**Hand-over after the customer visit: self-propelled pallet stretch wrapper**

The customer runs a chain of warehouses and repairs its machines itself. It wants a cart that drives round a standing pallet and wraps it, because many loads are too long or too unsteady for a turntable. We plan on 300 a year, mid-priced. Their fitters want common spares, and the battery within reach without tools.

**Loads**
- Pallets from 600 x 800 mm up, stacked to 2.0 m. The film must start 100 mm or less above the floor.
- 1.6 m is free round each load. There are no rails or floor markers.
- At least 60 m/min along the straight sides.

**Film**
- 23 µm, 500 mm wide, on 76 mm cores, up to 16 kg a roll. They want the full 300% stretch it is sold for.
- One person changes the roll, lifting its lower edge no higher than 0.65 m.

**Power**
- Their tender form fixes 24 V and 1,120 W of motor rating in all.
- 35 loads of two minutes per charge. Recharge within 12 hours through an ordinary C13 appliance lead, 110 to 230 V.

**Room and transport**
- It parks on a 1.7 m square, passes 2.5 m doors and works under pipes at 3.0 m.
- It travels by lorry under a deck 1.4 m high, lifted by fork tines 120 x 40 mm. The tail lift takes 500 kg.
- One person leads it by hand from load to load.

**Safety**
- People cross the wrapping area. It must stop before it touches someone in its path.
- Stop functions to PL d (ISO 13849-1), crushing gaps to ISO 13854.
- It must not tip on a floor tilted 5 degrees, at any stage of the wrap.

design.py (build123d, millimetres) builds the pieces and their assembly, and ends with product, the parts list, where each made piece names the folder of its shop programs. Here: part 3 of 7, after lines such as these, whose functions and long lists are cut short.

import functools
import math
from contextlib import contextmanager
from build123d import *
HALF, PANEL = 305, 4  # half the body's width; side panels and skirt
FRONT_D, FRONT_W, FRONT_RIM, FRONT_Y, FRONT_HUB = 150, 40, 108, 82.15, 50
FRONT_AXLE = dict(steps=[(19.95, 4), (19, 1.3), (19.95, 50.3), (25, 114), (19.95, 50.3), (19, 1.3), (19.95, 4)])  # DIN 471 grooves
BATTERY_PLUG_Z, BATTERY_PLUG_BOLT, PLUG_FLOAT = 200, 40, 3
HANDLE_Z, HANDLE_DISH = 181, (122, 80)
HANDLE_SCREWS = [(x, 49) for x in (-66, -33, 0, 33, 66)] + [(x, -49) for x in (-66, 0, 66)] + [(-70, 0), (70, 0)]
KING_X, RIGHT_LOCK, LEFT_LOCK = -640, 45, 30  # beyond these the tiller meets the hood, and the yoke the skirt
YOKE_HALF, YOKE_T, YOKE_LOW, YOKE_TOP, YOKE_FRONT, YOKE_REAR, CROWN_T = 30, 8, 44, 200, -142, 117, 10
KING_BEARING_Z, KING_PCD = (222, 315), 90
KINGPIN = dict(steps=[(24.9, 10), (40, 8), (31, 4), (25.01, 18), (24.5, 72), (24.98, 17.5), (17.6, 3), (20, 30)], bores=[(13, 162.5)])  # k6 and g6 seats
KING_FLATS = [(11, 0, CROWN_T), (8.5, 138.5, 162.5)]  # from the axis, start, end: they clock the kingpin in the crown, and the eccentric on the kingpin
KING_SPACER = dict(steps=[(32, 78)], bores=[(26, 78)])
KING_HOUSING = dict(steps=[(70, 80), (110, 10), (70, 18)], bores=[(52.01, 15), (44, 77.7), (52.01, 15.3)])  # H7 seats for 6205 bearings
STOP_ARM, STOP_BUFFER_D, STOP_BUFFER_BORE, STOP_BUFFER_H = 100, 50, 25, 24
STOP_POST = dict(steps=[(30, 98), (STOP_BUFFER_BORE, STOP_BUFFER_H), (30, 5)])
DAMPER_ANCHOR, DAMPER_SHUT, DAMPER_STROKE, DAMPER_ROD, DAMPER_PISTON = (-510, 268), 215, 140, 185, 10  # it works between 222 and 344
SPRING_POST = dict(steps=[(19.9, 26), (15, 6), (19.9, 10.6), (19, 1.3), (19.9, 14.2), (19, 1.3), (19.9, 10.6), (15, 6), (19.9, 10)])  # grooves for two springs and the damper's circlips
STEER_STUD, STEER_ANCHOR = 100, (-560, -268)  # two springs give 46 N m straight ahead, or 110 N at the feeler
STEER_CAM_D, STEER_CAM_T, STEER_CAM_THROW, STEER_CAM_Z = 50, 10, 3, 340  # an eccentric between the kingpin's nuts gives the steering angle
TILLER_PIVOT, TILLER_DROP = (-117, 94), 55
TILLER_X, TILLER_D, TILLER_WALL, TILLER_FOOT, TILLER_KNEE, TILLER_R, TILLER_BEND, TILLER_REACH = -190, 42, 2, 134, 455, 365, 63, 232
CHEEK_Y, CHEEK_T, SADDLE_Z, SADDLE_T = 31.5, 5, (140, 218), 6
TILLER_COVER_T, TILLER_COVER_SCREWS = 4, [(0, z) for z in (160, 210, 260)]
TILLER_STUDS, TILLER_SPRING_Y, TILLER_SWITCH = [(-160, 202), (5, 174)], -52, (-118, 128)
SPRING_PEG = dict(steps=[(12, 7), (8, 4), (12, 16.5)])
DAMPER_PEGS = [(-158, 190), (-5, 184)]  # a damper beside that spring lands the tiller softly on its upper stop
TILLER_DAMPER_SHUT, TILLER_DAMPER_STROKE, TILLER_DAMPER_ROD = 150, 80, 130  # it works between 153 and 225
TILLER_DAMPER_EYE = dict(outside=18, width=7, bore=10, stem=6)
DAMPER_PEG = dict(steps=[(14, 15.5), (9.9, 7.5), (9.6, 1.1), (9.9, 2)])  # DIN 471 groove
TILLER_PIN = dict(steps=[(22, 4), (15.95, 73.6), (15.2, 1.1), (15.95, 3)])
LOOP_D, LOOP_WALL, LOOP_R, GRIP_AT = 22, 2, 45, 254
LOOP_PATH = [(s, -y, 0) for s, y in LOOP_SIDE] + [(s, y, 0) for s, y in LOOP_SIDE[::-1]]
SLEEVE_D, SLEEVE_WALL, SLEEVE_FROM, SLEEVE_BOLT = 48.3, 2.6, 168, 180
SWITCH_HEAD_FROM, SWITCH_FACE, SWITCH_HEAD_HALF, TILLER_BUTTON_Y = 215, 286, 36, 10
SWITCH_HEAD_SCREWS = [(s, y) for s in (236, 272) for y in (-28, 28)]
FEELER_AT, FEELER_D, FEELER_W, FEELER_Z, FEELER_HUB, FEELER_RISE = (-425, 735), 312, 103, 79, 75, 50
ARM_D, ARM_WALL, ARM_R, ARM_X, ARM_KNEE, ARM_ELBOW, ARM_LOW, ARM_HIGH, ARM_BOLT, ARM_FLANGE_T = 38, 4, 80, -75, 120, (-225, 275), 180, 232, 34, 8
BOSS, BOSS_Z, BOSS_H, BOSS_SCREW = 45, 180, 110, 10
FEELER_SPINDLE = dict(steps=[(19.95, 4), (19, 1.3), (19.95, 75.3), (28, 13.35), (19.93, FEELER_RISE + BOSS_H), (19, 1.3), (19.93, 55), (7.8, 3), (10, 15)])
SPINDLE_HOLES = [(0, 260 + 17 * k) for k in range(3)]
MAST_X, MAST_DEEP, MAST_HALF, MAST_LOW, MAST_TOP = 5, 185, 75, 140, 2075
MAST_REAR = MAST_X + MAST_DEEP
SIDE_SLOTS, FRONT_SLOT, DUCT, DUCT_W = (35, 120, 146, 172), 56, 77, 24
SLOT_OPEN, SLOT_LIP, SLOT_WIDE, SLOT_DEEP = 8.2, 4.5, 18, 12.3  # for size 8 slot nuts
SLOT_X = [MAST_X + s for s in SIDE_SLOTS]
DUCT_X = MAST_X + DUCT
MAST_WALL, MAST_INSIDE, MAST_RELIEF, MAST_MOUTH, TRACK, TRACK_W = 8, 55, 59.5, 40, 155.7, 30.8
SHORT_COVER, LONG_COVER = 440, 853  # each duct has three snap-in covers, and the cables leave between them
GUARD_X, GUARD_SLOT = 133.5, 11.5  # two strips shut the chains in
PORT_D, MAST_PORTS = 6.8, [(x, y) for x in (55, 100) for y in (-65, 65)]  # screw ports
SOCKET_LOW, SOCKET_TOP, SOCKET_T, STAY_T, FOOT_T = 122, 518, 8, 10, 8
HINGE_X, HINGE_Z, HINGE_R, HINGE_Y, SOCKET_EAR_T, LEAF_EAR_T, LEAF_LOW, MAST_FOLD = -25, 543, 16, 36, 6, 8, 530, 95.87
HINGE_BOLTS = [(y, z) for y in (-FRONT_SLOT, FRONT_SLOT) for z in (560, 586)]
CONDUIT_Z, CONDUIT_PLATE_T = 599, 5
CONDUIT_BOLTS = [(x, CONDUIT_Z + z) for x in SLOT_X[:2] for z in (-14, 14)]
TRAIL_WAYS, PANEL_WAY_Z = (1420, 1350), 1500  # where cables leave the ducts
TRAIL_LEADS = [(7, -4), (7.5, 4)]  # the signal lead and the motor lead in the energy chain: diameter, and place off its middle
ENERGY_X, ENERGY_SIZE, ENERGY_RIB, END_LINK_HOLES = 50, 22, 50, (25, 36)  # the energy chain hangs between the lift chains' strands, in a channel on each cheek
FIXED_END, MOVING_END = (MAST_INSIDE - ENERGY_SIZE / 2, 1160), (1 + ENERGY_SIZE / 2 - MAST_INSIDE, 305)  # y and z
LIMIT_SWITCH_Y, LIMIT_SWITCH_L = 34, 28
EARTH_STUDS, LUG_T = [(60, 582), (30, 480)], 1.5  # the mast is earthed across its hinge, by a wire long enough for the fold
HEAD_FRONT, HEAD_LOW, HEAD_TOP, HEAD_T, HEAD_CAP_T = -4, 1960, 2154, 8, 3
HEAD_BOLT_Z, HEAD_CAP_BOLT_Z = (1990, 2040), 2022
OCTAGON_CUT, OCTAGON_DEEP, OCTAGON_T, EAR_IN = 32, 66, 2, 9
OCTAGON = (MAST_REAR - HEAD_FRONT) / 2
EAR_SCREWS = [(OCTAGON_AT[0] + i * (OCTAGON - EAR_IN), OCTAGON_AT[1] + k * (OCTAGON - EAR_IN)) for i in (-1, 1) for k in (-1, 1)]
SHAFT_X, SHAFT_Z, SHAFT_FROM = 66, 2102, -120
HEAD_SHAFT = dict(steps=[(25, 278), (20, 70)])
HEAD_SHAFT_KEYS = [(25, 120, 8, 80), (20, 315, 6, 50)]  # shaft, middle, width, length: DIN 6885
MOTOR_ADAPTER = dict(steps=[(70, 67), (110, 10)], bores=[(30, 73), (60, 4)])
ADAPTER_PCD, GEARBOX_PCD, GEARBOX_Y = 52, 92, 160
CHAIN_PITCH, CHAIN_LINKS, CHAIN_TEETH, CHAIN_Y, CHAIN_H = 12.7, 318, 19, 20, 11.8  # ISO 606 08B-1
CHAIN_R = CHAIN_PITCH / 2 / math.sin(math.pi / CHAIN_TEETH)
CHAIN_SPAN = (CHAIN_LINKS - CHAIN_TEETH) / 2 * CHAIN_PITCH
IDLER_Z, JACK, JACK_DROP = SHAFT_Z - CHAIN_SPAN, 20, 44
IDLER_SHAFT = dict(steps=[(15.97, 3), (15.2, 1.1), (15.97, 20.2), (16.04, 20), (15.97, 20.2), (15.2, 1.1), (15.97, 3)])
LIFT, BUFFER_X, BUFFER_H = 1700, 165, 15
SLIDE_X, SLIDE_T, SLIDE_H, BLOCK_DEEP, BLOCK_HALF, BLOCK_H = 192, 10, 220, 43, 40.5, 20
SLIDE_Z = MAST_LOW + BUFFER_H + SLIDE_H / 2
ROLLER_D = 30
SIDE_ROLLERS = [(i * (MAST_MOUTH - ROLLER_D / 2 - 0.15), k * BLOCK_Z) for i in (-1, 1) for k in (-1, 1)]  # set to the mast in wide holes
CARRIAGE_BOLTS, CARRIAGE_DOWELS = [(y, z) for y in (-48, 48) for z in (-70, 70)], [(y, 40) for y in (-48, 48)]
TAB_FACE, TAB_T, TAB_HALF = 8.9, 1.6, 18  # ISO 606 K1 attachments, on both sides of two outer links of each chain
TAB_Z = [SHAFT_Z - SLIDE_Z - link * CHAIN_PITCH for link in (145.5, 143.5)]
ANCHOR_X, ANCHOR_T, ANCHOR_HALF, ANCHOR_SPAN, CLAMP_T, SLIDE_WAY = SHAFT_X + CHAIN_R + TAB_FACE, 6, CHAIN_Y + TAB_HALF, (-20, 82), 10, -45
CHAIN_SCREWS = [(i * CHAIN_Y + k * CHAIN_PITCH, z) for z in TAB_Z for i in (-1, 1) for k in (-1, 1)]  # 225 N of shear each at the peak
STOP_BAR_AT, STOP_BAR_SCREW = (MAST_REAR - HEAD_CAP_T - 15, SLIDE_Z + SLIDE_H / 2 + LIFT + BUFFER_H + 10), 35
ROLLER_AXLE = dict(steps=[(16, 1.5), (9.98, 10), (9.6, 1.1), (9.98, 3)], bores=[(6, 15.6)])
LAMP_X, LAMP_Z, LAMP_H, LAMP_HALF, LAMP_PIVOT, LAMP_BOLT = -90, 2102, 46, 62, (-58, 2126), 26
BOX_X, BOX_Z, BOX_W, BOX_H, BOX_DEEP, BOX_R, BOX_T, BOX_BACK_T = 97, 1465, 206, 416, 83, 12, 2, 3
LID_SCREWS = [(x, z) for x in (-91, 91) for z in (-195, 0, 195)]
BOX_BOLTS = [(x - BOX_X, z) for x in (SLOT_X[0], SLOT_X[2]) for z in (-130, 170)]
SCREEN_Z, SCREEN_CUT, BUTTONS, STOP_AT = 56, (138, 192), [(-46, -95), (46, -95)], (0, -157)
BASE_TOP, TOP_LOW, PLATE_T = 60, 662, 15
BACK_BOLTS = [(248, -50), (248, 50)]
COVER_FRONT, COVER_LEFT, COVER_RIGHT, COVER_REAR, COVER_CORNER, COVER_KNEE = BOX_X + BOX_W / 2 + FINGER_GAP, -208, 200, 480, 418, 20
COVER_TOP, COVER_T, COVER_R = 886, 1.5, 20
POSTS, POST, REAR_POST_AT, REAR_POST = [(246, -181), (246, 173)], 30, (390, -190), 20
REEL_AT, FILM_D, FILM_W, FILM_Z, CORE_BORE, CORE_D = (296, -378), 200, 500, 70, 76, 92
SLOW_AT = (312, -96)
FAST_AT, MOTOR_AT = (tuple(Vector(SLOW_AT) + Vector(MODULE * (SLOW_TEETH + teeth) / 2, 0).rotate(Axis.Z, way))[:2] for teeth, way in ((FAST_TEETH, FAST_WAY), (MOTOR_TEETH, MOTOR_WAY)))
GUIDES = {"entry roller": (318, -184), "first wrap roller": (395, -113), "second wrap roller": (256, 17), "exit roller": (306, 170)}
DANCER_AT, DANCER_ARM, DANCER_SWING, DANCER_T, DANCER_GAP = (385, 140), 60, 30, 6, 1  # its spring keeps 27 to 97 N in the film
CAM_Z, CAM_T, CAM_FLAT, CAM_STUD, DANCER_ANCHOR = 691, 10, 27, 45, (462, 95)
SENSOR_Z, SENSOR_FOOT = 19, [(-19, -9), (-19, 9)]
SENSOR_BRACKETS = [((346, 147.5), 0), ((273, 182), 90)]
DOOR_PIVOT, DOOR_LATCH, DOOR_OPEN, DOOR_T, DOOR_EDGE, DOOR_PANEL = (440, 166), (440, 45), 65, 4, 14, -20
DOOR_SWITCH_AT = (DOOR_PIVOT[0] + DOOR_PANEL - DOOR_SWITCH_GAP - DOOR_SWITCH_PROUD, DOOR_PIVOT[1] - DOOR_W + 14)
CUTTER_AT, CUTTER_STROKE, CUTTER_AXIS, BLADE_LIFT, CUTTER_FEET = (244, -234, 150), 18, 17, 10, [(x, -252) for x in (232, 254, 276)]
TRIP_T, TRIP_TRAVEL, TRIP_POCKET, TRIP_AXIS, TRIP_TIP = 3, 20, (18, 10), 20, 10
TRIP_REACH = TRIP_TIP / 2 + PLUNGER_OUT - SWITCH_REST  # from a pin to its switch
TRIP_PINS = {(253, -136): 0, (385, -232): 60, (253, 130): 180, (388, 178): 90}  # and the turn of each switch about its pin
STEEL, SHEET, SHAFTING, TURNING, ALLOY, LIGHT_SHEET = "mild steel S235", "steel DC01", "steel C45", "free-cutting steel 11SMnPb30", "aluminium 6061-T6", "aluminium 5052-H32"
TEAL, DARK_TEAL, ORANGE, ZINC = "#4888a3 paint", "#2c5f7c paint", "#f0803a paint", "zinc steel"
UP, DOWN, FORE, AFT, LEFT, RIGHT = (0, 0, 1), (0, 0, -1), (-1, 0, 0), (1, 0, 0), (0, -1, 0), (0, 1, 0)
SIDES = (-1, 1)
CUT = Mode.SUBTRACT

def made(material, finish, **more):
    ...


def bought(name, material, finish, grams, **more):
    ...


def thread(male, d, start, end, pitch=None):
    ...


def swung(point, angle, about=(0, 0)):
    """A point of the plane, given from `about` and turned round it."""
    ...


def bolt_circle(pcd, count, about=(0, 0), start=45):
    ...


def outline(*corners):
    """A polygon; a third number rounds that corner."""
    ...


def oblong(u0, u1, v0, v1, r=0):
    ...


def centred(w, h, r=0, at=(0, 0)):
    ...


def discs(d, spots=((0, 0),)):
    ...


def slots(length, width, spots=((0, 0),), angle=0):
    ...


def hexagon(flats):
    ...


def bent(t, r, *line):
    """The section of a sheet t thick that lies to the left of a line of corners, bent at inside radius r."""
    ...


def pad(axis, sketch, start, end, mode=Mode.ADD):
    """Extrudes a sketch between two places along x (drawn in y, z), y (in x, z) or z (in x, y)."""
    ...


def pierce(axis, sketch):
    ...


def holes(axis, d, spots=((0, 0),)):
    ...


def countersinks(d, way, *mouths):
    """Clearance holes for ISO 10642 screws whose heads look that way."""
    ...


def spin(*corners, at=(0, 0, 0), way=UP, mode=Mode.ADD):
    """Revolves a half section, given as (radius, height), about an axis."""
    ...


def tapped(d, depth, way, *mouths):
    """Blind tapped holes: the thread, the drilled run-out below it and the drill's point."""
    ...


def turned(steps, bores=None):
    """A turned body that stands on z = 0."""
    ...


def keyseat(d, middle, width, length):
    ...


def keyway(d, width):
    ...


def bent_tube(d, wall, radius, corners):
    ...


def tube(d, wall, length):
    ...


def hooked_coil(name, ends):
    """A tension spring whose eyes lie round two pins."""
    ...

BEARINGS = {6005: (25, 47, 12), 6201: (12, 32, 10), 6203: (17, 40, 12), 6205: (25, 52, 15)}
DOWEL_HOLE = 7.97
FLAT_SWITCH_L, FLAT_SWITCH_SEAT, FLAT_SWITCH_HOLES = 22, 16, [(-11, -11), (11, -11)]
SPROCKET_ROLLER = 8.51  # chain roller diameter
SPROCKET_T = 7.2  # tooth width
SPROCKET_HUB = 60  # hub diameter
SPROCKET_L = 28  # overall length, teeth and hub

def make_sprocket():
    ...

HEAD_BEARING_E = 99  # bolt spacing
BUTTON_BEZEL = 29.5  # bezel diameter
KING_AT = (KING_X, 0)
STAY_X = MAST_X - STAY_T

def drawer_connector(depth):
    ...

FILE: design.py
DRAWER_THREADS = [thread(False, 6, (side * BATTERY_PLUG_BOLT, 0, 0), (side * BATTERY_PLUG_BOLT, 0, 12)) for side in SIDES]


@bought("blind-mate battery plug with guide pins, 2 poles, 120 A", "PA6", "red plastic", 110, threads=DRAWER_THREADS)
def make_battery_plug():
    with BuildPart() as plug:
        drawer_connector(17)
        for side in SIDES:
            spin((0, 17), (4, 17), (4, 29), (2.5, 31), (0, 31), at=(side * 12, 0, 0))
            spin((0, 17), (4, 17), (4, 32), (0.5, 38), (0, 38), at=(side * 28, 0, 0))  # a guide pin, which finds its hole from 3.5 off
    return plug.part


@bought("blind-mate battery socket, 2 poles, 120 A", "PA6", "red plastic", 120, threads=DRAWER_THREADS)
def make_battery_socket():  # the shrouded half is on the battery
    with BuildPart() as socket:
        drawer_connector(22)
        pad("z", discs(8.2, [(side * x, 0) for side in SIDES for x in (12, 28)]), 1, 22, CUT)
    return socket.part


@bought("rubber mounting grommet for a 14 mm hole in 4 mm plate, bore 8", "rubber", "black rubber", 2)
def make_plug_mount():  # the drawer's plug floats in two of these
    with BuildPart() as mount:
        spin((4, -PLUG_FLOAT), (7.8, -PLUG_FLOAT), (7.8, 0), (7, 0), (7, PANEL), (10, PANEL), (10, PANEL + PLUG_FLOAT), (4, PANEL + PLUG_FLOAT))
    return mount.part


CASE_HANDLE = "recessed sprung case handle 156 x 116"


@bought(CASE_HANDLE, "steel", "chrome", 300)
def make_handle_dish():
    with BuildPart() as dish:
        pad("z", centred(156, 116, 14), 0, 1.5)
        pad("z", centred(*HANDLE_DISH, 8), -12, 0)
        pad("z", centred(HANDLE_DISH[0] - 3, HANDLE_DISH[1] - 3, 7), -10.5, 1.5, CUT)
        pad("x", oblong(14, 34, -11, 0, 3), -42, 42)  # spring housing
        pad("z", discs(6, [(x, 22) for x in (-24, 0, 24)]), 0, 1)
        pad("x", oblong(34, 43, 0, 4, 1.5), -20, 20)  # the bail's keeper
        pad("z", bent(7, 4, (40, -27), (55, -27), (55, 29), (-55, 29), (-55, -27), (-40, -27)), -7, 0)  # bail
        holes("z", 4.5, HANDLE_SCREWS)
    return dish.part


@bought(CASE_HANDLE, "rubber", "black rubber", 30)
def make_handle_grip():
    with BuildPart() as grip:
        pad("x", slots(20, 13, [(-23.5, -3.5)]), -40, 40)
    return grip.part


# ---------------------------------------------------------------- Steering, tiller and feeler


@made(STEEL, ZINC)
def make_kingpin_housing():
    with BuildPart() as housing:
        turned(**KING_HOUSING)
        holes("z", 8, bolt_circle(KING_PCD, 4))
    return housing.part


@made("structural steel S355", "steel")
def make_kingpin():
    with BuildPart() as pin:
        turned(**KINGPIN)
        for across, start, end in KING_FLATS:
            pad("z", oblong(-15, 15, across, 15), start, end, CUT)
    return pin.part


@made(STEEL, "steel")
def make_kingpin_spacer():
    with BuildPart() as spacer:
        turned(**KING_SPACER)
    return spacer.part


def flatted_hole(d, across):
    pierce("z", discs(d) & oblong(-d, d, -d, across))


@made(STEEL, ZINC)
def make_steering_cam():  # its flat lies opposite the lobe, so it is right either way up
    with BuildPart() as cam:
        pad("z", discs(STEER_CAM_D, [(0, -STEER_CAM_THROW)]), 0, STEER_CAM_T)
        flatted_hole(20.2, KING_FLATS[1][0] + 0.1)
    return cam.part


@made(STEEL, TEAL)
def make_stop_post():
    with BuildPart() as post:
        turned(**STOP_POST)
    return post.part


@bought("rubber ring buffer 50 x 25 x 24, 80 Shore A", "rubber", "black rubber", 42)
def make_stop_buffer():
    with BuildPart() as ring:
        tube(STOP_BUFFER_D, (STOP_BUFFER_D - STOP_BUFFER_BORE) / 2, STOP_BUFFER_H)
    return ring.part


STEERING_DAMPER = "hydraulic steering damper 28 x 215, stroke 140, 2 N s/mm both ways, 1500 N, bushed eyes 20"


def damper_eye(reach, outside=34, width=14, bore=20, stem=10):
    pad("z", discs(outside), -width / 2, width / 2)
    pad("x", discs(stem), 0, reach)
    holes("z", bore)


@bought(STEERING_DAMPER, "steel", "black paint", 450)
def make_damper_cylinder():
    floor = DAMPER_SHUT - DAMPER_ROD
    with BuildPart() as cylinder:
        damper_eye(floor)
        pad("x", discs(28), floor - 10, DAMPER_SHUT - 23)
        pad("x", discs(22.1), floor, floor + DAMPER_STROKE + DAMPER_PISTON, CUT)
        pad("x", discs(10.1), floor, DAMPER_SHUT, CUT)
    return cylinder.part


@bought(STEERING_DAMPER, "steel", "chrome", 190)
def make_damper_rod():
    with BuildPart() as rod:
        damper_eye(-DAMPER_ROD)
        pad("x", discs(22), -DAMPER_ROD, DAMPER_PISTON - DAMPER_ROD)
    return rod.part


TILLER_DAMPER = "hydraulic damper 15 x 150, stroke 80, 2 N s/mm inward and free outward, any position, 800 N, bushed eyes 10"


@bought(TILLER_DAMPER, "steel", "black paint", 90)
def make_tiller_damper():
    floor = TILLER_DAMPER_SHUT - TILLER_DAMPER_ROD
    with BuildPart() as cylinder:
        damper_eye(floor, **TILLER_DAMPER_EYE)
        pad("x", discs(15), floor - 8, TILLER_DAMPER_SHUT - 16)
        pad("x", discs(12.1), floor, floor + TILLER_DAMPER_STROKE + DAMPER_PISTON, CUT)
        pad("x", discs(TILLER_DAMPER_EYE["stem"] + 0.1), floor, TILLER_DAMPER_SHUT, CUT)
    return cylinder.part


@bought(TILLER_DAMPER, "steel", "chrome", 40)
def make_tiller_damper_rod():
    with BuildPart() as rod:
        damper_eye(-TILLER_DAMPER_ROD, **TILLER_DAMPER_EYE)
        pad("x", discs(12), -TILLER_DAMPER_ROD, DAMPER_PISTON - TILLER_DAMPER_ROD)
    return rod.part


@made(STEEL, TEAL)
def make_damper_peg():
    with BuildPart() as peg:
        turned(**DAMPER_PEG)
    return peg.part


@made(STEEL, TEAL)
def make_spring_post():
    with BuildPart() as post:
        turned(**SPRING_POST)
    return post.part


@made(STEEL, TEAL)
def make_spring_peg():
    with BuildPart() as peg:
        turned(**SPRING_PEG)
    return peg.part


def yoke_side():
    chin = [swung((x - TILLER_PIVOT[0], SADDLE_Z[0] - TILLER_PIVOT[1]), TILLER_DROP, TILLER_PIVOT) for x in (YOKE_FRONT + 3, YOKE_FRONT - 12)]  # the lowered tiller lands here
    pad("y", outline((YOKE_REAR, YOKE_TOP), (YOKE_FRONT, YOKE_TOP), (YOKE_FRONT, 114, 4), *chin, (-150, 70, 8), (-125, 66, 4), (-125, YOKE_LOW, 3), (YOKE_REAR, YOKE_LOW, 10)),
        -YOKE_T / 2, YOKE_T / 2)
    holes("y", 25.2, [(0, FRONT_D / 2)])
    holes("y", 18, [TILLER_PIVOT])
    holes("y", 13, [(-87, 66)])
    holes("y", 9, [(6, 150)])


@made(STEEL, TEAL, threads=[thread(False, 8, (x, -YOKE_T / 2, z), (x, YOKE_T / 2, z)) for x, z in TILLER_STUDS[1:]])
def make_left_yoke_plate():
    with BuildPart() as plate:
        yoke_side()
        holes("y", 8, TILLER_STUDS[1:])
    return plate.part


@made(STEEL, TEAL)
def make_right_yoke_plate():
    with BuildPart() as plate:
        yoke_side()
        holes("y", 8, [(ARM_X + side * ARM_BOLT, ARM_LOW) for side in SIDES])
        holes("y", 12, [TILLER_SWITCH])
        holes("y", 14.2, DAMPER_PEGS[1:])
    return plate.part


@made(STEEL, TEAL)
def make_yoke_crown():
    with BuildPart() as plate:
        pad("z", oblong(-125, YOKE_REAR, -YOKE_HALF, YOKE_HALF, 2), 0, CROWN_T)
        flatted_hole(25.1, KING_FLATS[0][0] + 0.1)
    return plate.part


@made("structural steel S355", "steel")
def make_front_axle():
    with BuildPart() as axle:
        turned(**FRONT_AXLE)
    return axle.part


FRONT_WHEEL = "wheel 150 x 40, bore 20, ball bearings, elastic rubber on aluminium, 250 kg"


@bought(FRONT_WHEEL, "aluminium", "aluminium", 620)
def make_front_rim():
    w, rim = FRONT_W / 2, FRONT_RIM / 2
    half = [(10, FRONT_HUB / 2), (22, FRONT_HUB / 2), (24, 4), (rim - 7, 4), (rim - 5, w), (rim, w)]
    with BuildPart() as centre:
        spin(*half, *[(r, -z) for r, z in half[::-1]])
        for k in range(8):
            pad("z", outline(*[swung(p, 45 * k) for p in ((21, -4), (50, -11), (50, 11), (21, 4))]), 2 - w, w - 2)  # spokes
    return centre.part


@bought(FRONT_WHEEL, "rubber", "#22384a rubber", 380)
def make_front_tyre():
    with BuildPart() as tyre:
        spin((FRONT_RIM / 2, -FRONT_W / 2), (FRONT_D / 2, -FRONT_W / 2, 8), (FRONT_D / 2, FRONT_W / 2, 8), (FRONT_RIM / 2, FRONT_W / 2))
    return tyre.part


STEER_STUD_AT = swung((STEER_STUD, 0), -RIGHT_LOCK, KING_AT)


@made("spring steel", "steel")
def make_steering_spring():
    return hooked_coil("Steering spring", (STEER_ANCHOR, STEER_STUD_AT))


@made("spring steel", ZINC)
def make_tiller_spring():
    return hooked_coil("Tiller spring", TILLER_STUDS)


TILLER_RISE = 90 - TILLER_BEND
TILLER_LEAD = TILLER_R * math.tan(math.radians(TILLER_BEND / 2))
TILLER_CORNER = (TILLER_X, TILLER_KNEE + TILLER_LEAD)
TILLER_PATH = [(x, 0, z) for x, z in ((TILLER_X, TILLER_FOOT), TILLER_CORNER, swung((TILLER_LEAD + TILLER_REACH, 0), TILLER_RISE, TILLER_CORNER))]
TOP_RUN = Pos(TILLER_PATH[1]) * Rot(0, -TILLER_RISE, 0) * Pos(TILLER_LEAD, 0, 0)  # x along the tube from the end of its bend


@made(STEEL, TEAL)
def make_tiller_tube():
    bolt = Plane(TOP_RUN * Pos(SLEEVE_BOLT, 0, 0))
    with BuildPart() as tiller:
        bent_tube(TILLER_D, TILLER_WALL, TILLER_R, TILLER_PATH)
        extrude(bolt * discs(6.6), TILLER_D, both=True, mode=CUT)
        pad("x", discs(5.5, TILLER_COVER_SCREWS), TILLER_X - TILLER_D, TILLER_X, CUT)
    return tiller.part


@made(STEEL, TEAL)
def make_tiller_loop():
    with BuildPart() as loop:
        bent_tube(LOOP_D, LOOP_WALL, LOOP_R, LOOP_PATH)
    return loop.part


@made(STEEL, TEAL)
def make_tiller_sleeve():
    with BuildPart() as sleeve:
        tube(SLEEVE_D, SLEEVE_WALL, SWITCH_HEAD_FROM - SLEEVE_FROM)
        holes("x", 6.6, [(0, SLEEVE_BOLT - SLEEVE_FROM)])
    return sleeve.part


@made(STEEL, TEAL, threads=[thread(False, 8, (x, -CHEEK_T / 2, z), (x, CHEEK_T / 2, z)) for x, z in TILLER_STUDS[:1]])
def make_tiller_cheek():
    with BuildPart() as cheek:
        pad("y", outline((-215, 275, 3), (-191, 275, 5), (-165, 256, 4), (-165, 240, 4), (-123, 224, 4), (-123, 146, 6), (-98, 121, 6), (-98, 82, 6), (-119, 61, 6), (-161, 64, 8),
                         (-215, 123, 10)), -CHEEK_T / 2, CHEEK_T / 2)
        holes("y", 16, [TILLER_PIVOT])
        holes("y", 20, [(-174, 122)])
        holes("y", 9, [(-168, 95), (-198, 234)])
        holes("y", 8, TILLER_STUDS[:1])
    return cheek.part


@made(STEEL, TEAL)
def make_tiller_saddle():
    with BuildPart() as saddle:
        pad("z", oblong(-10, YOKE_FRONT - TILLER_X, -CHEEK_Y, CHEEK_Y), 0, SADDLE_T)
        holes("z", TILLER_D + 0.4)
    return saddle.part


@made(STEEL, TEAL)
def make_tiller_cover():  # it ties the cheeks together, and its three screws locate the tube
    with BuildPart() as cover:
        pad("x", oblong(-CHEEK_Y, CHEEK_Y, SADDLE_Z[0], 275), -TILLER_COVER_T, 0)
        holes("x", 5, TILLER_COVER_SCREWS)
    return cover.part


@made(SHAFTING, ZINC)
def make_tiller_pin():
    with BuildPart() as pin:
        turned(**TILLER_PIN)
    return pin.part


@bought("flanged plain bush 16 x 18 x 12", "PA6", "grey plastic", 1.5)
def make_tiller_bush():
    with BuildPart() as bush:
        spin((8, 1), (12, 1), (12, 0), (9, 0), (9, -11), (8, -11))
    return bush.part


@made("PA12", "#f0d23c paint")
def make_switch_head():
    """Half of the tiller's head; the two halves clamp the tube's end and the handle."""
    with BuildPart() as half:
        pad("y", outline((SWITCH_HEAD_FROM, 0), (SWITCH_HEAD_FROM, 25), (250, 31, 30), (272, 30, 30), (299, 37, 2), (302, 29, 2), (SWITCH_FACE, 16, 8), (SWITCH_FACE, 0)),
            -SWITCH_HEAD_HALF, SWITCH_HEAD_HALF)
        chamfer([e for e in half.edges() if abs(e.center().Y) > SWITCH_HEAD_HALF - 0.1 and e.center().Z > 0.1], 1.5)
        pad("x", discs(TILLER_D), SWITCH_HEAD_FROM, TILLER_REACH, CUT)
        holes("y", LOOP_D, [(GRIP_AT, 0)])
        pad("z", oblong(TILLER_REACH, SWITCH_FACE - 3, -19, 19), 0, 22, CUT)  # room for the wires
        pad("x", discs(12, [(side * TILLER_BUTTON_Y, 0) for side in SIDES]), SWITCH_FACE - 3, SWITCH_FACE + 1, CUT)
        holes("z", 4.5, SWITCH_HEAD_SCREWS)
        for spot in SWITCH_HEAD_SCREWS:
            pad("z", Pos(spot) * hexagon(7.4), 20, 40, CUT)  # takes a screw's head or holds its nut
    return half.part


@bought("sealed push button 12 mm, momentary, 1 NO, 24 V", "steel", "stainless steel", 8)
def make_tiller_button():
    with BuildPart() as button:
        spin((0, 4), (4.5, 4, 1), (4.5, 2), (8, 2, 1), (8, 0), (5.95, 0), (5.95, -3), (8, -3), (8, -6), (5.95, -6), (5.95, -16), (0, -16))
    return button.part


@bought("rubber handlebar grip tape, wound 3.5 mm thick", "rubber", "#22384a rubber", 25)
def make_grip():
    with BuildPart() as grip:
        tube(LOOP_D + 7, 3.5, 95)
    return grip.part


ARM_OFFSET = (BOSS + ARM_D) / 2  # the arm passes beside the boss
ARM_SPAN = math.dist(ARM_ELBOW, FEELER_AT)
ARM_HEADING = math.degrees(math.atan2(FEELER_AT[1] - ARM_ELBOW[1], FEELER_AT[0] - ARM_ELBOW[0]) + math.asin(ARM_OFFSET / ARM_SPAN))
ARM_PATH = [(ARM_X, y, ARM_LOW) for y in (YOKE_HALF + ARM_FLANGE_T, ARM_KNEE)] + [
    (*swung((s, 0), ARM_HEADING, ARM_ELBOW), z) for s, z in ((0, ARM_LOW), (180, ARM_HIGH), (ARM_SPAN + 20, ARM_HIGH))]


@made(STEEL, TEAL)
def make_feeler_arm():
    with BuildPart() as arm:
        bent_tube(ARM_D, ARM_WALL, ARM_R, ARM_PATH)
    return arm.part


@made(STEEL, TEAL)
def make_arm_flange():
    with BuildPart() as flange:
        pad("y", centred(2 * ARM_BOLT + 26, 50, 6), 0, ARM_FLANGE_T)
        holes("y", 9, [(x, 0) for x in (-ARM_BOLT, 0, ARM_BOLT)])
    return flange.part


@made(STEEL, TEAL)
def make_feeler_boss():
    with BuildPart() as boss:
        pad("z", centred(BOSS, BOSS), 0, BOSS_H)
        holes("z", 20)
        pad("y", discs(6, [(0, BOSS_SCREW)]), 0, BOSS, CUT)
    return boss.part


@made(SHAFTING, ZINC)
def make_feeler_spindle():
    with BuildPart() as spindle:
        turned(**FEELER_SPINDLE)
        holes("y", 4, SPINDLE_HOLES)
    return spindle.part

@bought("tapered knob 37 x 60, M10", "bakelite", "black plastic", 45, threads=[thread(False, 10, (0, 0, 0), (0, 0, 22))])
def make_spindle_knob():
    with BuildPart() as knob:
        spin((5, 0), (14, 0), (15, 26), (18.5, 30), (18.5, 60, 8), (0, 60), (0, 22), (5, 22))
    return knob.part


FEELER_WHEEL = "pneumatic wheel 4.10/3.50-6, 312 x 103, bore 20, ball bearings, 150 kg"
BEAD_SEAT = [(71, 32), (91, 38), (91, 44)]


@bought(FEELER_WHEEL, "steel", "chrome", 950)
def make_feeler_rim():
    half = [(10, FEELER_HUB / 2), (22, FEELER_HUB / 2), (22, 3), (63, 3, 6), (68, 35, 6), (87, 41), (87, 44), *BEAD_SEAT[::-1]]
    with BuildPart() as rim:
        spin(*half, *[(c[0], -c[1], *c[2:]) for c in half[::-1]])
        pad("z", discs(13, bolt_circle(76, 4)), -9, 9)  # the bolts that join its halves
    return rim.part


@bought(FEELER_WHEEL, "rubber", "#2c465c rubber", 1300)
def make_feeler_tyre():
    half = [*BEAD_SEAT, (113, FEELER_W / 2 + 1, 20), (FEELER_D / 2, FEELER_W / 2 - 2, 16)]
    with BuildPart() as tyre:
        spin(*half, *[(c[0], -c[1], *c[2:]) for c in half[::-1]])
        with PolarLocations(FEELER_D / 2, 96, start_angle=2):
            Box(7, 2.5, FEELER_W, mode=CUT)  # tread
    return tyre.part


# ---------------------------------------------------------------- Mast and lift


def t_slot():
    """A slot's corners, as (along the face, depth)."""
    half = [(SLOT_OPEN / 2, 0), (SLOT_OPEN / 2, SLOT_LIP), (SLOT_WIDE / 2, SLOT_LIP), (SLOT_WIDE / 2, SLOT_DEEP - 3), (SLOT_WIDE / 2 - 3, SLOT_DEEP)]
    return [(-a, d) for a, d in half] + half[::-1]


def guard_bead(play, start):
    """The corners of a guard strip from y = start outward, or with play those of its groove."""
    half = [(1 + play, start), (1 + play, MAST_MOUTH + 4 - play), (2.2 + play, MAST_MOUTH + 4 - play), (2.2 + play, MAST_MOUTH + 9 + play)]
    return half + [(-x, y) for x, y in half[::-1]]


def mast_section():
    """An open C: slots and a cable duct outside, a roller track behind each lip."""
    flank = [(DUCT_W / 2, 0), (DUCT_W / 2, 3), (DUCT_W / 2 + 2, 3), (DUCT_W / 2 + 2, 5.4), (DUCT_W / 2, 5.4), (DUCT_W / 2, 16)]
    grooves = sorted([(x, t_slot()) for x in SIDE_SLOTS] + [(DUCT, [(-a, d) for a, d in flank] + flank[::-1])])
    front, rear = TRACK - TRACK_W / 2, TRACK + TRACK_W / 2
    half = [(d, FRONT_SLOT + a) for a, d in t_slot()] + [(0, MAST_HALF - 3), (3, MAST_HALF)]
    half += [(x + a, MAST_HALF - d) for x, corners in grooves for a, d in corners]
    half += [(MAST_DEEP - 2, MAST_HALF), (MAST_DEEP, MAST_HALF - 2), (MAST_DEEP, MAST_MOUTH), (rear, MAST_MOUTH), (rear, MAST_RELIEF), (front, MAST_RELIEF), (front, MAST_MOUTH)]
    half += [(GUARD_X + x, y) for x, y in guard_bead(0.4, MAST_MOUTH)]
    half += [(front - 12, MAST_MOUTH), (front - 12, 58), (108, 58), (105, MAST_INSIDE)]
    for rib in (ENERGY_X + ENERGY_SIZE / 2 + 1, ENERGY_X - ENERGY_SIZE / 2 - 3.5):
        half += [(rib + 2.5, MAST_INSIDE), (rib + 2.5, ENERGY_RIB), (rib, ENERGY_RIB), (rib, MAST_INSIDE)]
    half += [(16, MAST_INSIDE), (16, 41), (MAST_WALL, 41)]
    return half + [(x, -y) for x, y in half[::-1]]


LIMIT_SWITCHES = [(DUCT_X + 5, SLIDE_Z + TAB_Z[0] + rise) for rise in (0, LIFT)]  # they sense the lower chain clamp


@made("aluminium 6063-T6", TEAL)
def make_mast():
    with BuildPart() as mast:
        pad("z", outline(*mast_section()), 0, MAST_TOP - MAST_LOW)
        holes("z", PORT_D, MAST_PORTS)
        pad("z", discs(8, MAST_PORTS), 0, 20, CUT)
        pad("y", discs(12, [(x - MAST_X, z - MAST_LOW) for x, z in LIMIT_SWITCHES]), 0, MAST_HALF, CUT)
        pad("y", discs(23, [(DUCT, z - MAST_LOW) for z in TRAIL_WAYS]), 0, MAST_HALF, CUT)  # the carriage's leads slant in here, in chafe sleeves
        pad("y", discs(5.5, [(ENERGY_X, FIXED_END[1] + z - MAST_LOW) for z in END_LINK_HOLES]), 0, MAST_HALF, CUT)
    return mast.part


def cover_section():
    """A strip whose two legs snap into the duct's grooves; y points out of the mast's face."""
    w = DUCT_W / 2 - 0.15
    half = [(w, -0.4), (w, -3.1), (w + 0.75, -3.1), (w + 0.75, -3.7), (w - 0.2, -5.3), (w - 0.8, -5.3), (w - 0.8, -1.4)]
    return half + [(-x, y) for x, y in half[::-1]]


def duct_cover(length):
    with BuildPart() as cover:
        pad("z", outline(*cover_section()), 0, length)
    return cover.part


@made("PVC", "#24506c plastic")
def make_duct_cover():
    return duct_cover(LONG_COVER)


@made("PVC", "#24506c plastic")
def make_short_duct_cover():
    return duct_cover(SHORT_COVER)


@bought("end link of an energy chain 22 x 22, radius 43, 1000 long, sold with the chain", "zinc", "black plastic", 60,
        threads=[thread(False, 5, (0, ENERGY_SIZE / 2, z), (0, ENERGY_SIZE / 2 - 5, z)) for z in END_LINK_HOLES])
def make_end_link():  # it grips both leads; the links between the two are drawn among the cables
    half = ENERGY_SIZE / 2
    with BuildPart() as link:
        pad("z", centred(ENERGY_SIZE, ENERGY_SIZE), 0, 18)
        pad("y", oblong(-half, half, 18, 42), half - 5, half)
        for d, off in TRAIL_LEADS:
            holes("z", d, [(off, 0)])
        holes("y", 5, [(0, z) for z in END_LINK_HOLES])
    return link.part


@made("PVC", "black plastic")
def make_chain_guard():
    with BuildPart() as strip:
        pad("z", outline(*guard_bead(0, GUARD_SLOT / 2)), 0, HEAD_TOP - MAST_LOW - 10)
    return strip.part


@made(STEEL, ZINC)
def make_mast_foot():
    with BuildPart() as foot:
        pad("z", oblong(0, MAST_DEEP, -MAST_HALF, MAST_HALF, 3), -FOOT_T, 0)
        holes("z", 9, MAST_PORTS + [(SHAFT_X - MAST_X + side * JACK, 0) for side in SIDES])
        holes("z", 8, [(SHAFT_X - MAST_X, 0)])
        holes("z", 6, [(BUFFER_X - MAST_X, 0)])
    return foot.part


@made(STEEL, TEAL)
def make_hinge_leaf():
    half = [(MAST_HALF - 3, LEAF_LOW, 3), (MAST_HALF - 3, 600, 6), (36, 600, 6), (32, 576, 8)]
    with BuildPart() as leaf:
        pad("x", outline(*half, *[(-c[0], *c[1:]) for c in half[::-1]]), 0, STAY_T)
        holes("x", 9, HINGE_BOLTS)
    return leaf.part


@made(STEEL, TEAL)
def make_leaf_ear():
    front = HINGE_X - HINGE_R
    with BuildPart() as ear:
        pad("y", outline((STAY_X, LEAF_LOW), (STAY_X, 580), (front, HINGE_Z + 8, HINGE_R), (front, HINGE_Z - HINGE_R - 1, 14)), -LEAF_EAR_T / 2, LEAF_EAR_T / 2)
        holes("y", 10.2, [(HINGE_X, HINGE_Z)])
    return ear.part


@made(STEEL, TEAL)
def make_conduit_plate():
    with BuildPart() as plate:
        pad("y", oblong(SLOT_X[0] - 13, SLOT_X[1] + 13, CONDUIT_Z - 28, CONDUIT_Z + 28, 5), -CONDUIT_PLATE_T / 2, CONDUIT_PLATE_T / 2)
        holes("y", 9, CONDUIT_BOLTS)
        holes("y", 4, EARTH_STUDS[:1])
        holes("y", 32, [(DUCT_X, CONDUIT_Z)])
    return plate.part


@bought("conduit fitting M32x1.5 for 28 mm corrugated conduit", "PA6", "black plastic", 20, threads=[thread(True, 32, (0, 0, 0), (0, 0, -5), 1.5)])
def make_conduit_fitting():
    with BuildPart() as fitting:
        spin((13.5, -5), (16, -5), (16, 0), (17.5, 0), (17.5, 4), (16, 4), (16, 16, 1), (14.2, 16), (14.2, 4), (13.5, 4))
    return fitting.part


@made(STEEL, ZINC)
def make_tension_block():
    with BuildPart() as block:
        pad("z", centred(2 * JACK + 20, 20), -JACK_DROP, 18)
        holes("y", 16)
        tapped(8, 30, UP, *[(side * JACK, 0, -JACK_DROP) for side in SIDES])
    return block.part


@made(SHAFTING, "steel")
def make_idler_shaft():
    with BuildPart() as shaft:
        turned(**IDLER_SHAFT)
    return shaft.part


@bought("idler sprocket 08B-1, 19 teeth, with ball bearing, bore 16", SHAFTING, "steel", 290)
def make_idler_sprocket():
    with BuildPart() as idler:
        add(make_sprocket())
        pad("z", discs(2 * SPROCKET_HUB), SPROCKET_T / 2, SPROCKET_L, CUT)
        pad("z", discs(40), -6, 6)
        pad("z", discs(24), -10, 10)
        holes("z", 16)
    return idler.part


ROLLER_CHAIN = f"roller chain 08B-1, simplex, {CHAIN_LINKS} pitches, with two K1 attachment links"


@bought(ROLLER_CHAIN, "steel", "grey steel", 2800)
def make_lift_chain():
    """It hangs from the head sprocket at the origin; its plates are drawn as two bands, and the rollers of its straight runs as bars"""
    middle = [(0, -CHAIN_SPAN / 2)]
    wraps = [swung((CHAIN_R, 0), 360 * k / CHAIN_TEETH) for k in range(10)]
    with BuildPart() as chain:
        for side in SIDES:
            pad("y", slots(CHAIN_SPAN + 2 * CHAIN_R + CHAIN_H, 2 * CHAIN_R + CHAIN_H, middle, 90), side * 3.9, side * 5.6)
        pierce("y", slots(CHAIN_SPAN + 2 * CHAIN_R - CHAIN_H, 2 * CHAIN_R - CHAIN_H, middle, 90))
        pad("y", discs(SPROCKET_ROLLER, wraps + [(-x, -CHAIN_SPAN - z) for x, z in wraps]), -3.9, 3.9)
        for side in SIDES:
            pad("y", centred(SPROCKET_ROLLER, CHAIN_SPAN - 2 * CHAIN_R, 0, (side * CHAIN_R, -CHAIN_SPAN / 2)), -3.9, 3.9)
    return chain.part


@bought(ROLLER_CHAIN, "steel", "grey steel", 3)
def make_chain_attachment():  # an outer plate of the chain, bent over
    angle = [(-CHAIN_H / 2, 5.7), (TAB_FACE, 5.7), (TAB_FACE, TAB_HALF), (TAB_FACE - TAB_T, TAB_HALF), (TAB_FACE - TAB_T, 7.3), (-CHAIN_H / 2, 7.3)]
    with BuildPart() as plate:
        pad("z", outline(*angle), -5.5, 5.5)
        holes("x", 4.3, [(CHAIN_PITCH, 0)])
    return plate.part


@made(STEEL, ZINC)
def make_slide_plate():
    with BuildPart() as plate:
        pad("x", centred(130, SLIDE_H, 10), 0, SLIDE_T)
        holes("x", 8, CARRIAGE_BOLTS)
        holes("x", DOWEL_HOLE, CARRIAGE_DOWELS)
        holes("x", 8.5, SIDE_ROLLERS)
        holes("x", 20, [(0, SLIDE_WAY)])
        holes("x", 7, CHAIN_SCREWS)  # for the hexagon key
    return plate.part


@made(STEEL, ZINC)
def make_slide_block():  # a side roller runs on each side of its stem
    half = [(0, 7), (-18, 7, 2), (-18, BLOCK_HALF), (-BLOCK_DEEP, BLOCK_HALF)]
    with BuildPart() as block:
        pad("z", outline(*half, *[(c[0], -c[1], *c[2:]) for c in half[::-1]]), -BLOCK_H / 2, BLOCK_H / 2)
        for side in SIDES:
            tapped(8, 16, (0, -side, 0), (MAST_X + TRACK - SLIDE_X, side * BLOCK_HALF, 0))
    return block.part


@made(TURNING, ZINC)
def make_roller_axle():
    with BuildPart() as axle:
        turned(**ROLLER_AXLE)
    return axle.part


@made(STEEL, ZINC)
def make_anchor_web():
    with BuildPart() as web:
        pad("y", oblong(ANCHOR_T, SLIDE_X - ANCHOR_X, 30, ANCHOR_SPAN[1]), -3, 3)
    return web.part


@made(STEEL, ZINC)
def make_chain_anchor():
    with BuildPart() as anchor:
        pad("x", oblong(-ANCHOR_HALF, ANCHOR_HALF, *ANCHOR_SPAN, 3), 0, ANCHOR_T)
        holes("x", 4.2, CHAIN_SCREWS)
    return anchor.part


@made(STEEL, ZINC)
def make_chain_clamp():  # a nut plate that reaches round both chains to their attachments
    half = [(0, CHAIN_Y - 8.8), (-14, CHAIN_Y - 8.8, 1), (-14, CHAIN_Y + 8.8, 1), (0, CHAIN_Y + 8.8), (0, ANCHOR_HALF), (-12, ANCHOR_HALF), (-18, LIMIT_SWITCH_Y - 2), (-29, LIMIT_SWITCH_Y - 2)]
    with BuildPart() as clamp:
        pad("z", outline(*half, *[(c[0], -c[1], *c[2:]) for c in half[::-1]]), -CLAMP_T / 2, CLAMP_T / 2)
        tapped(4, 9.5, FORE, *[(0, y, 0) for y, _ in CHAIN_SCREWS[:4]])
    return clamp.part


@made(STEEL, ZINC)
def make_tow_arm():  # it carries the energy chain's moving end
    x, z = MAST_X + ENERGY_X - ANCHOR_X, MOVING_END[1] - SLIDE_Z
    with BuildPart() as arm:
        pad("y", oblong(x - ENERGY_SIZE / 2, 0, z + 18, ANCHOR_SPAN[1]), 0, 3)
        holes("y", 5.5, [(x, z + hole) for hole in END_LINK_HOLES])
    return arm.part


@bought("nylon-tyred track roller 30 x 14 with ball bearing, bore 10, 600 N", "PA6", "white plastic", 20)
def make_track_roller():
    with BuildPart() as roller:
        turned([(ROLLER_D, 14)], [(10.04, 9.7), (20, 4.3)])
    return roller.part


LEFT_HEAD_BOLTS = [(x, z) for x in (SLOT_X[0], SLOT_X[2]) for z in HEAD_BOLT_Z]
RIGHT_HEAD_BOLTS = [(x, z) for x in (SLOT_X[1], SLOT_X[3]) for z in HEAD_BOLT_Z]
SHAFT_AT = (SHAFT_X, SHAFT_Z)
HEAD_BEARING_BOLTS = bolt_circle(HEAD_BEARING_E, 2, SHAFT_AT, 0)
HEAD_WAY = (143, 2128)


def head_plate(bolts):
    pad("y", oblong(HEAD_FRONT, MAST_REAR, HEAD_LOW, HEAD_TOP, 5), 0, HEAD_T)
    holes("y", 9, bolts + [STOP_BAR_AT])
    holes("y", 30, [SHAFT_AT])


@made(ALLOY, TEAL)
def make_left_head_plate():
    with BuildPart() as plate:
        head_plate(LEFT_HEAD_BOLTS)
        holes("y", 15, HEAD_BEARING_BOLTS)
        holes("y", 5, EAR_SCREWS)
    return plate.part


@made(ALLOY, TEAL)
def make_right_head_plate():
    with BuildPart() as plate:
        head_plate(RIGHT_HEAD_BOLTS)
        holes("y", 6.6, bolt_circle(ADAPTER_PCD, 4, SHAFT_AT))
        holes("y", 16, [HEAD_WAY])  # for the motor's cable
    return plate.part


@made(STEEL, TEAL)
def make_head_cap():
    front = MAST_X - HEAD_CAP_T
    with BuildPart() as cap:
        pad("y", bent(HEAD_CAP_T, HEAD_CAP_T, (MAST_REAR, MAST_TOP + 8), (MAST_REAR, HEAD_TOP), (front, HEAD_TOP), (front, 1992)), 1 - MAST_HALF, MAST_HALF - 1)
        pad("x", slots(62, 9, [(y, 2079) for y in (-52, 0, 52)], 90), 0, MAST_X, CUT)
        pad("x", discs(9, [(side * FRONT_SLOT, HEAD_CAP_BOLT_Z) for side in SIDES] + [(0, LAMP_PIVOT[1])]), 0, MAST_X, CUT)
        pad("x", discs(8.2, [(side * LAMP_BOLT, LAMP_PIVOT[1]) for side in SIDES]), 0, MAST_X, CUT)
        pad("x", discs(6.6, [(side * STOP_BAR_SCREW, STOP_BAR_AT[1]) for side in SIDES]), MAST_DEEP, MAST_REAR, CUT)
    return cap.part


@made(STEEL, ZINC)
def make_stop_bar():
    with BuildPart() as bar:
        pad("y", centred(30, 20), -MAST_HALF, MAST_HALF)
        for side in SIDES:
            tapped(8, 16, (0, -side, 0), (0, side * MAST_HALF, 0))
            tapped(6, 12, FORE, (15, side * STOP_BAR_SCREW, 0))
        tapped(6, 11, UP, (BUFFER_X - STOP_BAR_AT[0], 0, -10))
    return bar.part


@made(SHAFTING, "steel")
def make_head_shaft():
    with BuildPart() as shaft:
        turned(**HEAD_SHAFT)
        for key in HEAD_SHAFT_KEYS:
            keyseat(*key)
    return shaft.part


@made(ALLOY, DARK_TEAL)
def make_motor_adapter():
    with BuildPart() as adapter:
        turned(**MOTOR_ADAPTER)
        holes("z", 6.6, bolt_circle(GEARBOX_PCD, 4))
        tapped(6, 14, UP, *[(x, y, 0) for x, y in bolt_circle(ADAPTER_PCD, 4)])
    return adapter.part


LIFT_GEARMOTOR = "worm gearbox 100:1, self-locking, hollow output 20, with brushless motor 24 V 340 W, brake and Hall sensors"
WORM_AT = (-40, 35)  # the worm's axis, from the middle of the output flange
MOTOR_EARS = bolt_circle(122, 4, WORM_AT)


@bought(LIFT_GEARMOTOR, "aluminium", "aluminium", 2100, threads=[thread(False, 6, (x, 0, z), (x, 12, z)) for x, z in bolt_circle(GEARBOX_PCD, 4)])
def make_lift_gearbox():
    with BuildPart() as case:
        spin((0, -3), (29.97, -3), (29.97, 0), (54, 0), (54, 14), (46, 14), (46, 70, 8), (0, 70), way=RIGHT)
        spin((0, -78), (42, -78), (40, -52), (33, -48), (33, -40), (30, -38), (30, 22), (33, 24), (33, 46, 4), (0, 46), at=(*WORM_AT, 0))
        pad("z", centred(94, 94, 8, WORM_AT), -88, -76)
        pad("z", discs(20, MOTOR_EARS), -88, -76)  # the flange's ears
        pad("z", discs(11, MOTOR_EARS), -76, -70)  # their screws
        for x, y in MOTOR_EARS:
            pad("z", Pos(x, y) * hexagon(5), -73, -70, CUT)
        for z in (-22, 14):
            pad("x", centred(24, 20, 3, (WORM_AT[1], z)), WORM_AT[0] - 35, WORM_AT[0] - 20)  # mounting pads
        pad("z", discs(20, bolt_circle(92, 4, WORM_AT)), -71, -54, CUT)  # recesses over the flange screws
        holes("y", 30.1)
        pad("y", discs(50), 24.9, 45.1, CUT)
        pad("y", discs(6, bolt_circle(GEARBOX_PCD, 4)), 0, 12, CUT)
    return case.part


@bought(LIFT_GEARMOTOR, "aluminium", "#283848 paint", 2500)
def make_lift_motor():
    with BuildPart() as motor:
        pad("z", centred(90, 90, 6, WORM_AT), -182, -88)
        pad("z", discs(20, bolt_circle(120, 4, WORM_AT)), -182, -98, CUT)  # flutes for its screws
        pad("z", discs(20, MOTOR_EARS), -98, -88)
        for x, y in MOTOR_EARS:
            pad("z", Pos(x, y) * hexagon(10), -104, -98)  # their nuts
        pad("y", discs(8, [(WORM_AT[0] + 10, -160)]), WORM_AT[1] - 48, WORM_AT[1])  # earth screw
    return motor.part


@bought(LIFT_GEARMOTOR, "steel", "steel", 400)
def make_lift_output():
    with BuildPart() as sleeve:
        spin((10.01, -2), (15, -2), (15, 25), (24.5, 25), (24.5, 45), (15, 45), (15, 70), (10.01, 70))
        keyway(20, 6)
    return sleeve.part


def octagon(r):
    flat = OCTAGON - OCTAGON_CUT
    return [(*swung(p, 90 * k), r) for k in range(4) for p in ((OCTAGON, flat), (flat, OCTAGON))]


@made(SHEET, TEAL)
def make_octagon_wall():
    with BuildPart() as wall:
        pad("z", bent(OCTAGON_T, OCTAGON_T, (OCTAGON, 0), *[c[:2] for c in octagon(0)[:4]], (-OCTAGON, 0)), 0, OCTAGON_DEEP)
    return wall.part


@made(SHEET, TEAL)
def make_octagon_face():
    with BuildPart() as face:
        pad("z", outline(*octagon(2 * OCTAGON_T)), 0, OCTAGON_T)
    return face.part


@made(SHEET, TEAL)
def make_octagon_ear():
    with BuildPart() as ear:
        pad("z", outline((0, 0, 5), (3 - OCTAGON_CUT, 0), (3 - OCTAGON_CUT, -3), (-3, 3 - OCTAGON_CUT), (0, 3 - OCTAGON_CUT)), 0, OCTAGON_T)
        holes("z", 5.5, [(-EAR_IN, -EAR_IN)])
    return ear.part


@made(STEEL, "black paint")
def make_lamp_bracket():
    reach, half = LAMP_PIVOT[0] - MAST_X + HEAD_CAP_T, LAMP_HALF + 3
    with BuildPart() as bracket:
        pad("z", bent(3, 3, (reach - 13, -half), (0, -half), (0, half), (reach - 13, half)), -13, 13)
        fillet(bracket.edges().filter_by(Axis.Y).group_by(Axis.X)[0], 10)
        holes("y", 9, [(reach, 0)])
        holes("x", 6.6, [(side * LAMP_BOLT, 0) for side in SIDES])
        holes("x", 9)
    return bracket.part


ZONE_LAMP = "LED safety zone lamp, red, 24 V 10 W"
LAMP_EYE, LENS = (LAMP_PIVOT[0] - LAMP_X, LAMP_PIVOT[1] - LAMP_Z), (88, 100, 8)


@bought(ZONE_LAMP, "aluminium", "black paint", 620, threads=[thread(False, 8, *[(LAMP_EYE[0], side * y, LAMP_EYE[1]) for y in (LAMP_HALF, LAMP_HALF - 14)]) for side in SIDES])
def make_lamp_body():
    with BuildPart() as body:
        pad("z", centred(114, 2 * LAMP_HALF, 16), 0, LAMP_H)
        pierce("y", outline((-58, 20), (-20, LAMP_H - 1, 60), (42, LAMP_H - 1, 20), (58, 32), (58, 60), (-58, 60)))
        with Locations((-11, 0, LAMP_H)):
            with GridLocations(11, 0, 7, 1):
                Box(5, 3 * LAMP_HALF, 36, mode=CUT)  # cooling fins
        for z in (12, 17, 22):
            pad("z", oblong(-60, -20, -70, 70) - centred(110, 2 * LAMP_HALF - 4, 14), z, z + 2, CUT)  # ribs round its nose
        pad("z", centred(*LENS), 0, 3, CUT)
        for side in SIDES:
            pad("y", discs(8, [LAMP_EYE]), side * LAMP_HALF, side * (LAMP_HALF - 14), CUT)
    return body.part


@bought(ZONE_LAMP, "PC", "#ffb070 plastic", 40)
def make_lamp_lens():
    with BuildPart() as lens:
        pad("z", centred(*LENS), -1, 3)
    return lens.part


# ---------------------------------------------------------------- Control box: z points out of the mast's left face


@made(STEEL, TEAL)
def make_box_back():
    with BuildPart() as back:
        pad("z", centred(BOX_W - 2 * BOX_T, BOX_H - 2 * BOX_T, BOX_R - BOX_T), 0, BOX_BACK_T)
        holes("z", 9, BOX_BOLTS)
        with Locations(*[Plane((x, y, 0), z_dir=DOWN) for x, y in LID_SCREWS]):
            CounterSinkHole(2.25, 4.6, counter_sink_angle=90)
        pierce("z", slots(54, 18, [(DUCT_X - BOX_X, PANEL_WAY_Z - BOX_Z)], 90))
    return back.part


@made(SHEET, TEAL)
def make_box_wall():
    with BuildPart() as wall:
        pad("z", bent(BOX_T, BOX_R - BOX_T, (0, -BOX_H / 2), (BOX_W / 2, -BOX_H / 2), (BOX_W / 2, BOX_H / 2), (0, BOX_H / 2)), 0, BOX_DEEP)
    return wall.part


@made(SHEET, TEAL)
def make_box_lid():
    with BuildPart() as lid:
        pad("z", centred(BOX_W, BOX_H, BOX_R), 0, BOX_T)
        pierce("z", centred(*SCREEN_CUT, 1, (0, SCREEN_Z)))
        holes("z", 22.3, BUTTONS + [STOP_AT])  # IEC 60947-5-1 panel holes, with their notches
        for x, y in BUTTONS:
            pierce("z", oblong(x - 1.6, x + 1.6, y, y + 13))
        holes("z", 4.5, LID_SCREWS)
    return lid.part


LID_PILLAR = BOX_DEEP - BOX_BACK_T


@bought("hexagon standoff M4 x 80, female-female", "steel", ZINC, 24, threads=[thread(False, 4, (0, 0, 0), (0, 0, 12)), thread(False, 4, (0, 0, LID_PILLAR), (0, 0, LID_PILLAR - 12))])
def make_lid_pillar():
    with BuildPart() as pillar:
        pad("z", hexagon(7), 0, LID_PILLAR)
        for z in (0, LID_PILLAR - 12):
            pad("z", discs(4), z, z + 12, CUT)
    return pillar.part


TOUCH_PANEL = "touch panel 7 inch, 24 V 6 W, snap-in, cut-out 192 x 138"


@bought(TOUCH_PANEL, "ABS", "light grey plastic", 480)
def make_touch_panel():
    w, h = SCREEN_CUT
    with BuildPart() as case:
        pad("z", centred(w + 12, h + 12, 5), 0, 5)
        pad("z", centred(w - 0.6, h - 0.6, 2), -30, 0)
        for side in SIDES:
            pad("y", outline((side * (w / 2 - 0.3), -BOX_T - 0.05), (side * (w / 2 + 0.6), -BOX_T - 0.05), (side * (w / 2 - 0.3), -10)), -10, 10)  # spring clips
        pad("z", centred(w + 6, h + 6, 3), 4, 5, CUT)
    return case.part


@bought(TOUCH_PANEL, "PC", "#2a62a0 plastic", 43)
def make_touch_screen():
    with BuildPart() as screen:
        pad("z", centred(SCREEN_CUT[0] + 6, SCREEN_CUT[1] + 6, 3), 4, 5.5)
        pad("z", centred(88, 154, 1, (-8, 0)), 5, 5.5, CUT)  # the display
    return screen.part


@bought("self-adhesive legend plate 38 x 52 for a 22 mm button, green", "PC", "#10a898 plastic", 1.3)
def make_start_legend():
    with BuildPart() as plate:
        pad("z", outline((-19, -19, 18), (19, -19, 18), (19, 33, 4), (-19, 33, 4)), 0, 1)
        holes("z", BUTTON_BEZEL + 0.5)
    return plate.part


@bought("self-adhesive legend plate 38 x 52 for a 22 mm button, black", "PC", "black plastic", 1.3)
def make_reset_legend():
    return make_start_legend()


@bought("self-adhesive emergency stop legend ring 60, yellow", "PC", "yellow plastic", 3)
def make_stop_disc():
    with BuildPart() as disc:
        tube(60, 15, 1)
    return disc.part


# ---------------------------------------------------------------- Film carriage

CAM_STUD_AT = (DANCER_AT[0], DANCER_AT[1] - CAM_STUD)
DANCER_STOPS = [swung((12, -32), 0, DANCER_AT), swung((-12, -32), -DANCER_SWING, DANCER_AT)]
DOOR_STOPS = [swung((DOOR_PANEL - 4, -130), 0, DOOR_PIVOT), swung((DOOR_EDGE + 4, -20), DOOR_OPEN, DOOR_PIVOT)]
SENSOR_SCREWS = [swung(foot, turn, spot) for spot, turn in SENSOR_BRACKETS for foot in SENSOR_FOOT]


def carriage_plan(inset):
    """The cover's corners from the front left round by the rear, moved in by `inset`."""
    r = COVER_R - inset
    return [(COVER_FRONT + inset, COVER_LEFT + inset, r), (COVER_CORNER - inset, COVER_LEFT + inset, r), (COVER_REAR - inset, COVER_KNEE, r),
            (COVER_REAR - inset, COVER_RIGHT - inset, r), (COVER_FRONT + inset, COVER_RIGHT - inset, r)]


def top_plan():
    return outline(*carriage_plan(3))


def base_plan():
    """The same plan, with an arm that reaches out under the reel."""
    plan, front, end = carriage_plan(3), CUTTER_AT[0] - 26, REEL_AT[1] - 62
    x, y, r = plan[0]
    return outline((front, end, 70), (REEL_AT[0] + 44, end, 60), *plan[1:], (x, y + 10, r), (front, y - 15, r))


def plate_blank(plan):
    """It lies under z = 0, with a hole behind each bearing."""
    with BuildPart() as blank:
        pad("z", plan, -PLATE_T, 0)
        for spot, outside, _ in LOWER_SEATS:
            holes("z", round(outside) - 6, [spot])
    return blank.part


def carriage_plate(plan, face, way):
    """The sunk screws in its outer face centre the posts and shafts."""
    add(plate_blank(plan))
    countersinks(8, way, *[(*spot, face) for spot in BACK_BOLTS + POSTS + [REAR_POST_AT]])
    countersinks(6, way, *[(*spot, face) for spot in GUIDES.values()])
    holes("z", 8, [DOOR_PIVOT])


LOWER_SEATS = [(spot, BEARINGS[number][1] + 0.01, BEARINGS[number][2]) for spot, number in ((SLOW_AT, 6203), (FAST_AT, 6203), (DANCER_AT, 6201))]  # H7: the rings slide in by hand
UPPER_SEATS = [(spot, outside, width + 0.6) for spot, outside, width in LOWER_SEATS]  # deeper, so that the posts' length doesn't preload the bearings


def bearing_seats(seats, face, way):
    for spot, outside, width in seats:
        spin((0, 0), (outside / 2 + 1, 0), (outside / 2, 1), (outside / 2, width), (0, width), at=(*spot, face), way=(0, 0, way), mode=CUT)


TRIP_SWITCH_SCREWS = [swung((x, TRIP_REACH - z), turn, spot) for spot, turn in TRIP_PINS.items() for x, z in FLAT_SWITCH_HOLES]
RAMP_R, RAMP_SLOPE, RAMP_TURN = 8, 25, 12  # a sloping groove in the edge lifts the door's latch as it shuts
RAMP = Pos(*DOOR_PIVOT, 0) * Rot(0, 0, RAMP_TURN) * Pos(0, DOOR_LATCH[1] - DOOR_PIVOT[1], 0) * Rot(0, RAMP_SLOPE, 0) * Pos(0, 0, RAMP_R)
RAMP_AXIS = [(RAMP * Pos(s, 0, 0)).position for s in (-3, 22)]


@made(ALLOY, DARK_TEAL)
def make_carriage_base():
    with BuildPart() as base:
        carriage_plate(base_plan(), -PLATE_T, DOWN)
        bearing_seats(LOWER_SEATS, 0, -1)
        countersinks(10, DOWN, (*REEL_AT, -PLATE_T))
        holes("z", 10.8, TRIP_PINS)  # wide enough for the plate to tilt
        pad("z", discs(TRIP_POCKET[0], TRIP_PINS), -PLATE_T, TRIP_POCKET[1] - PLATE_T, CUT)
        holes("z", 4, TRIP_SWITCH_SCREWS + [swung(foot, 0, DOOR_SWITCH_AT) for foot in SENSOR_FOOT])
        holes("z", DOWEL_HOLE, DOOR_STOPS)
        holes("z", 7, [DOOR_LATCH])
        run = RAMP_AXIS[1] - RAMP_AXIS[0]
        spin((0, 0), (RAMP_R, 0), (RAMP_R, run.length), (0, run.length), at=RAMP_AXIS[0], way=run, mode=CUT)
        holes("z", 5, CUTTER_FEET)
    return base.part
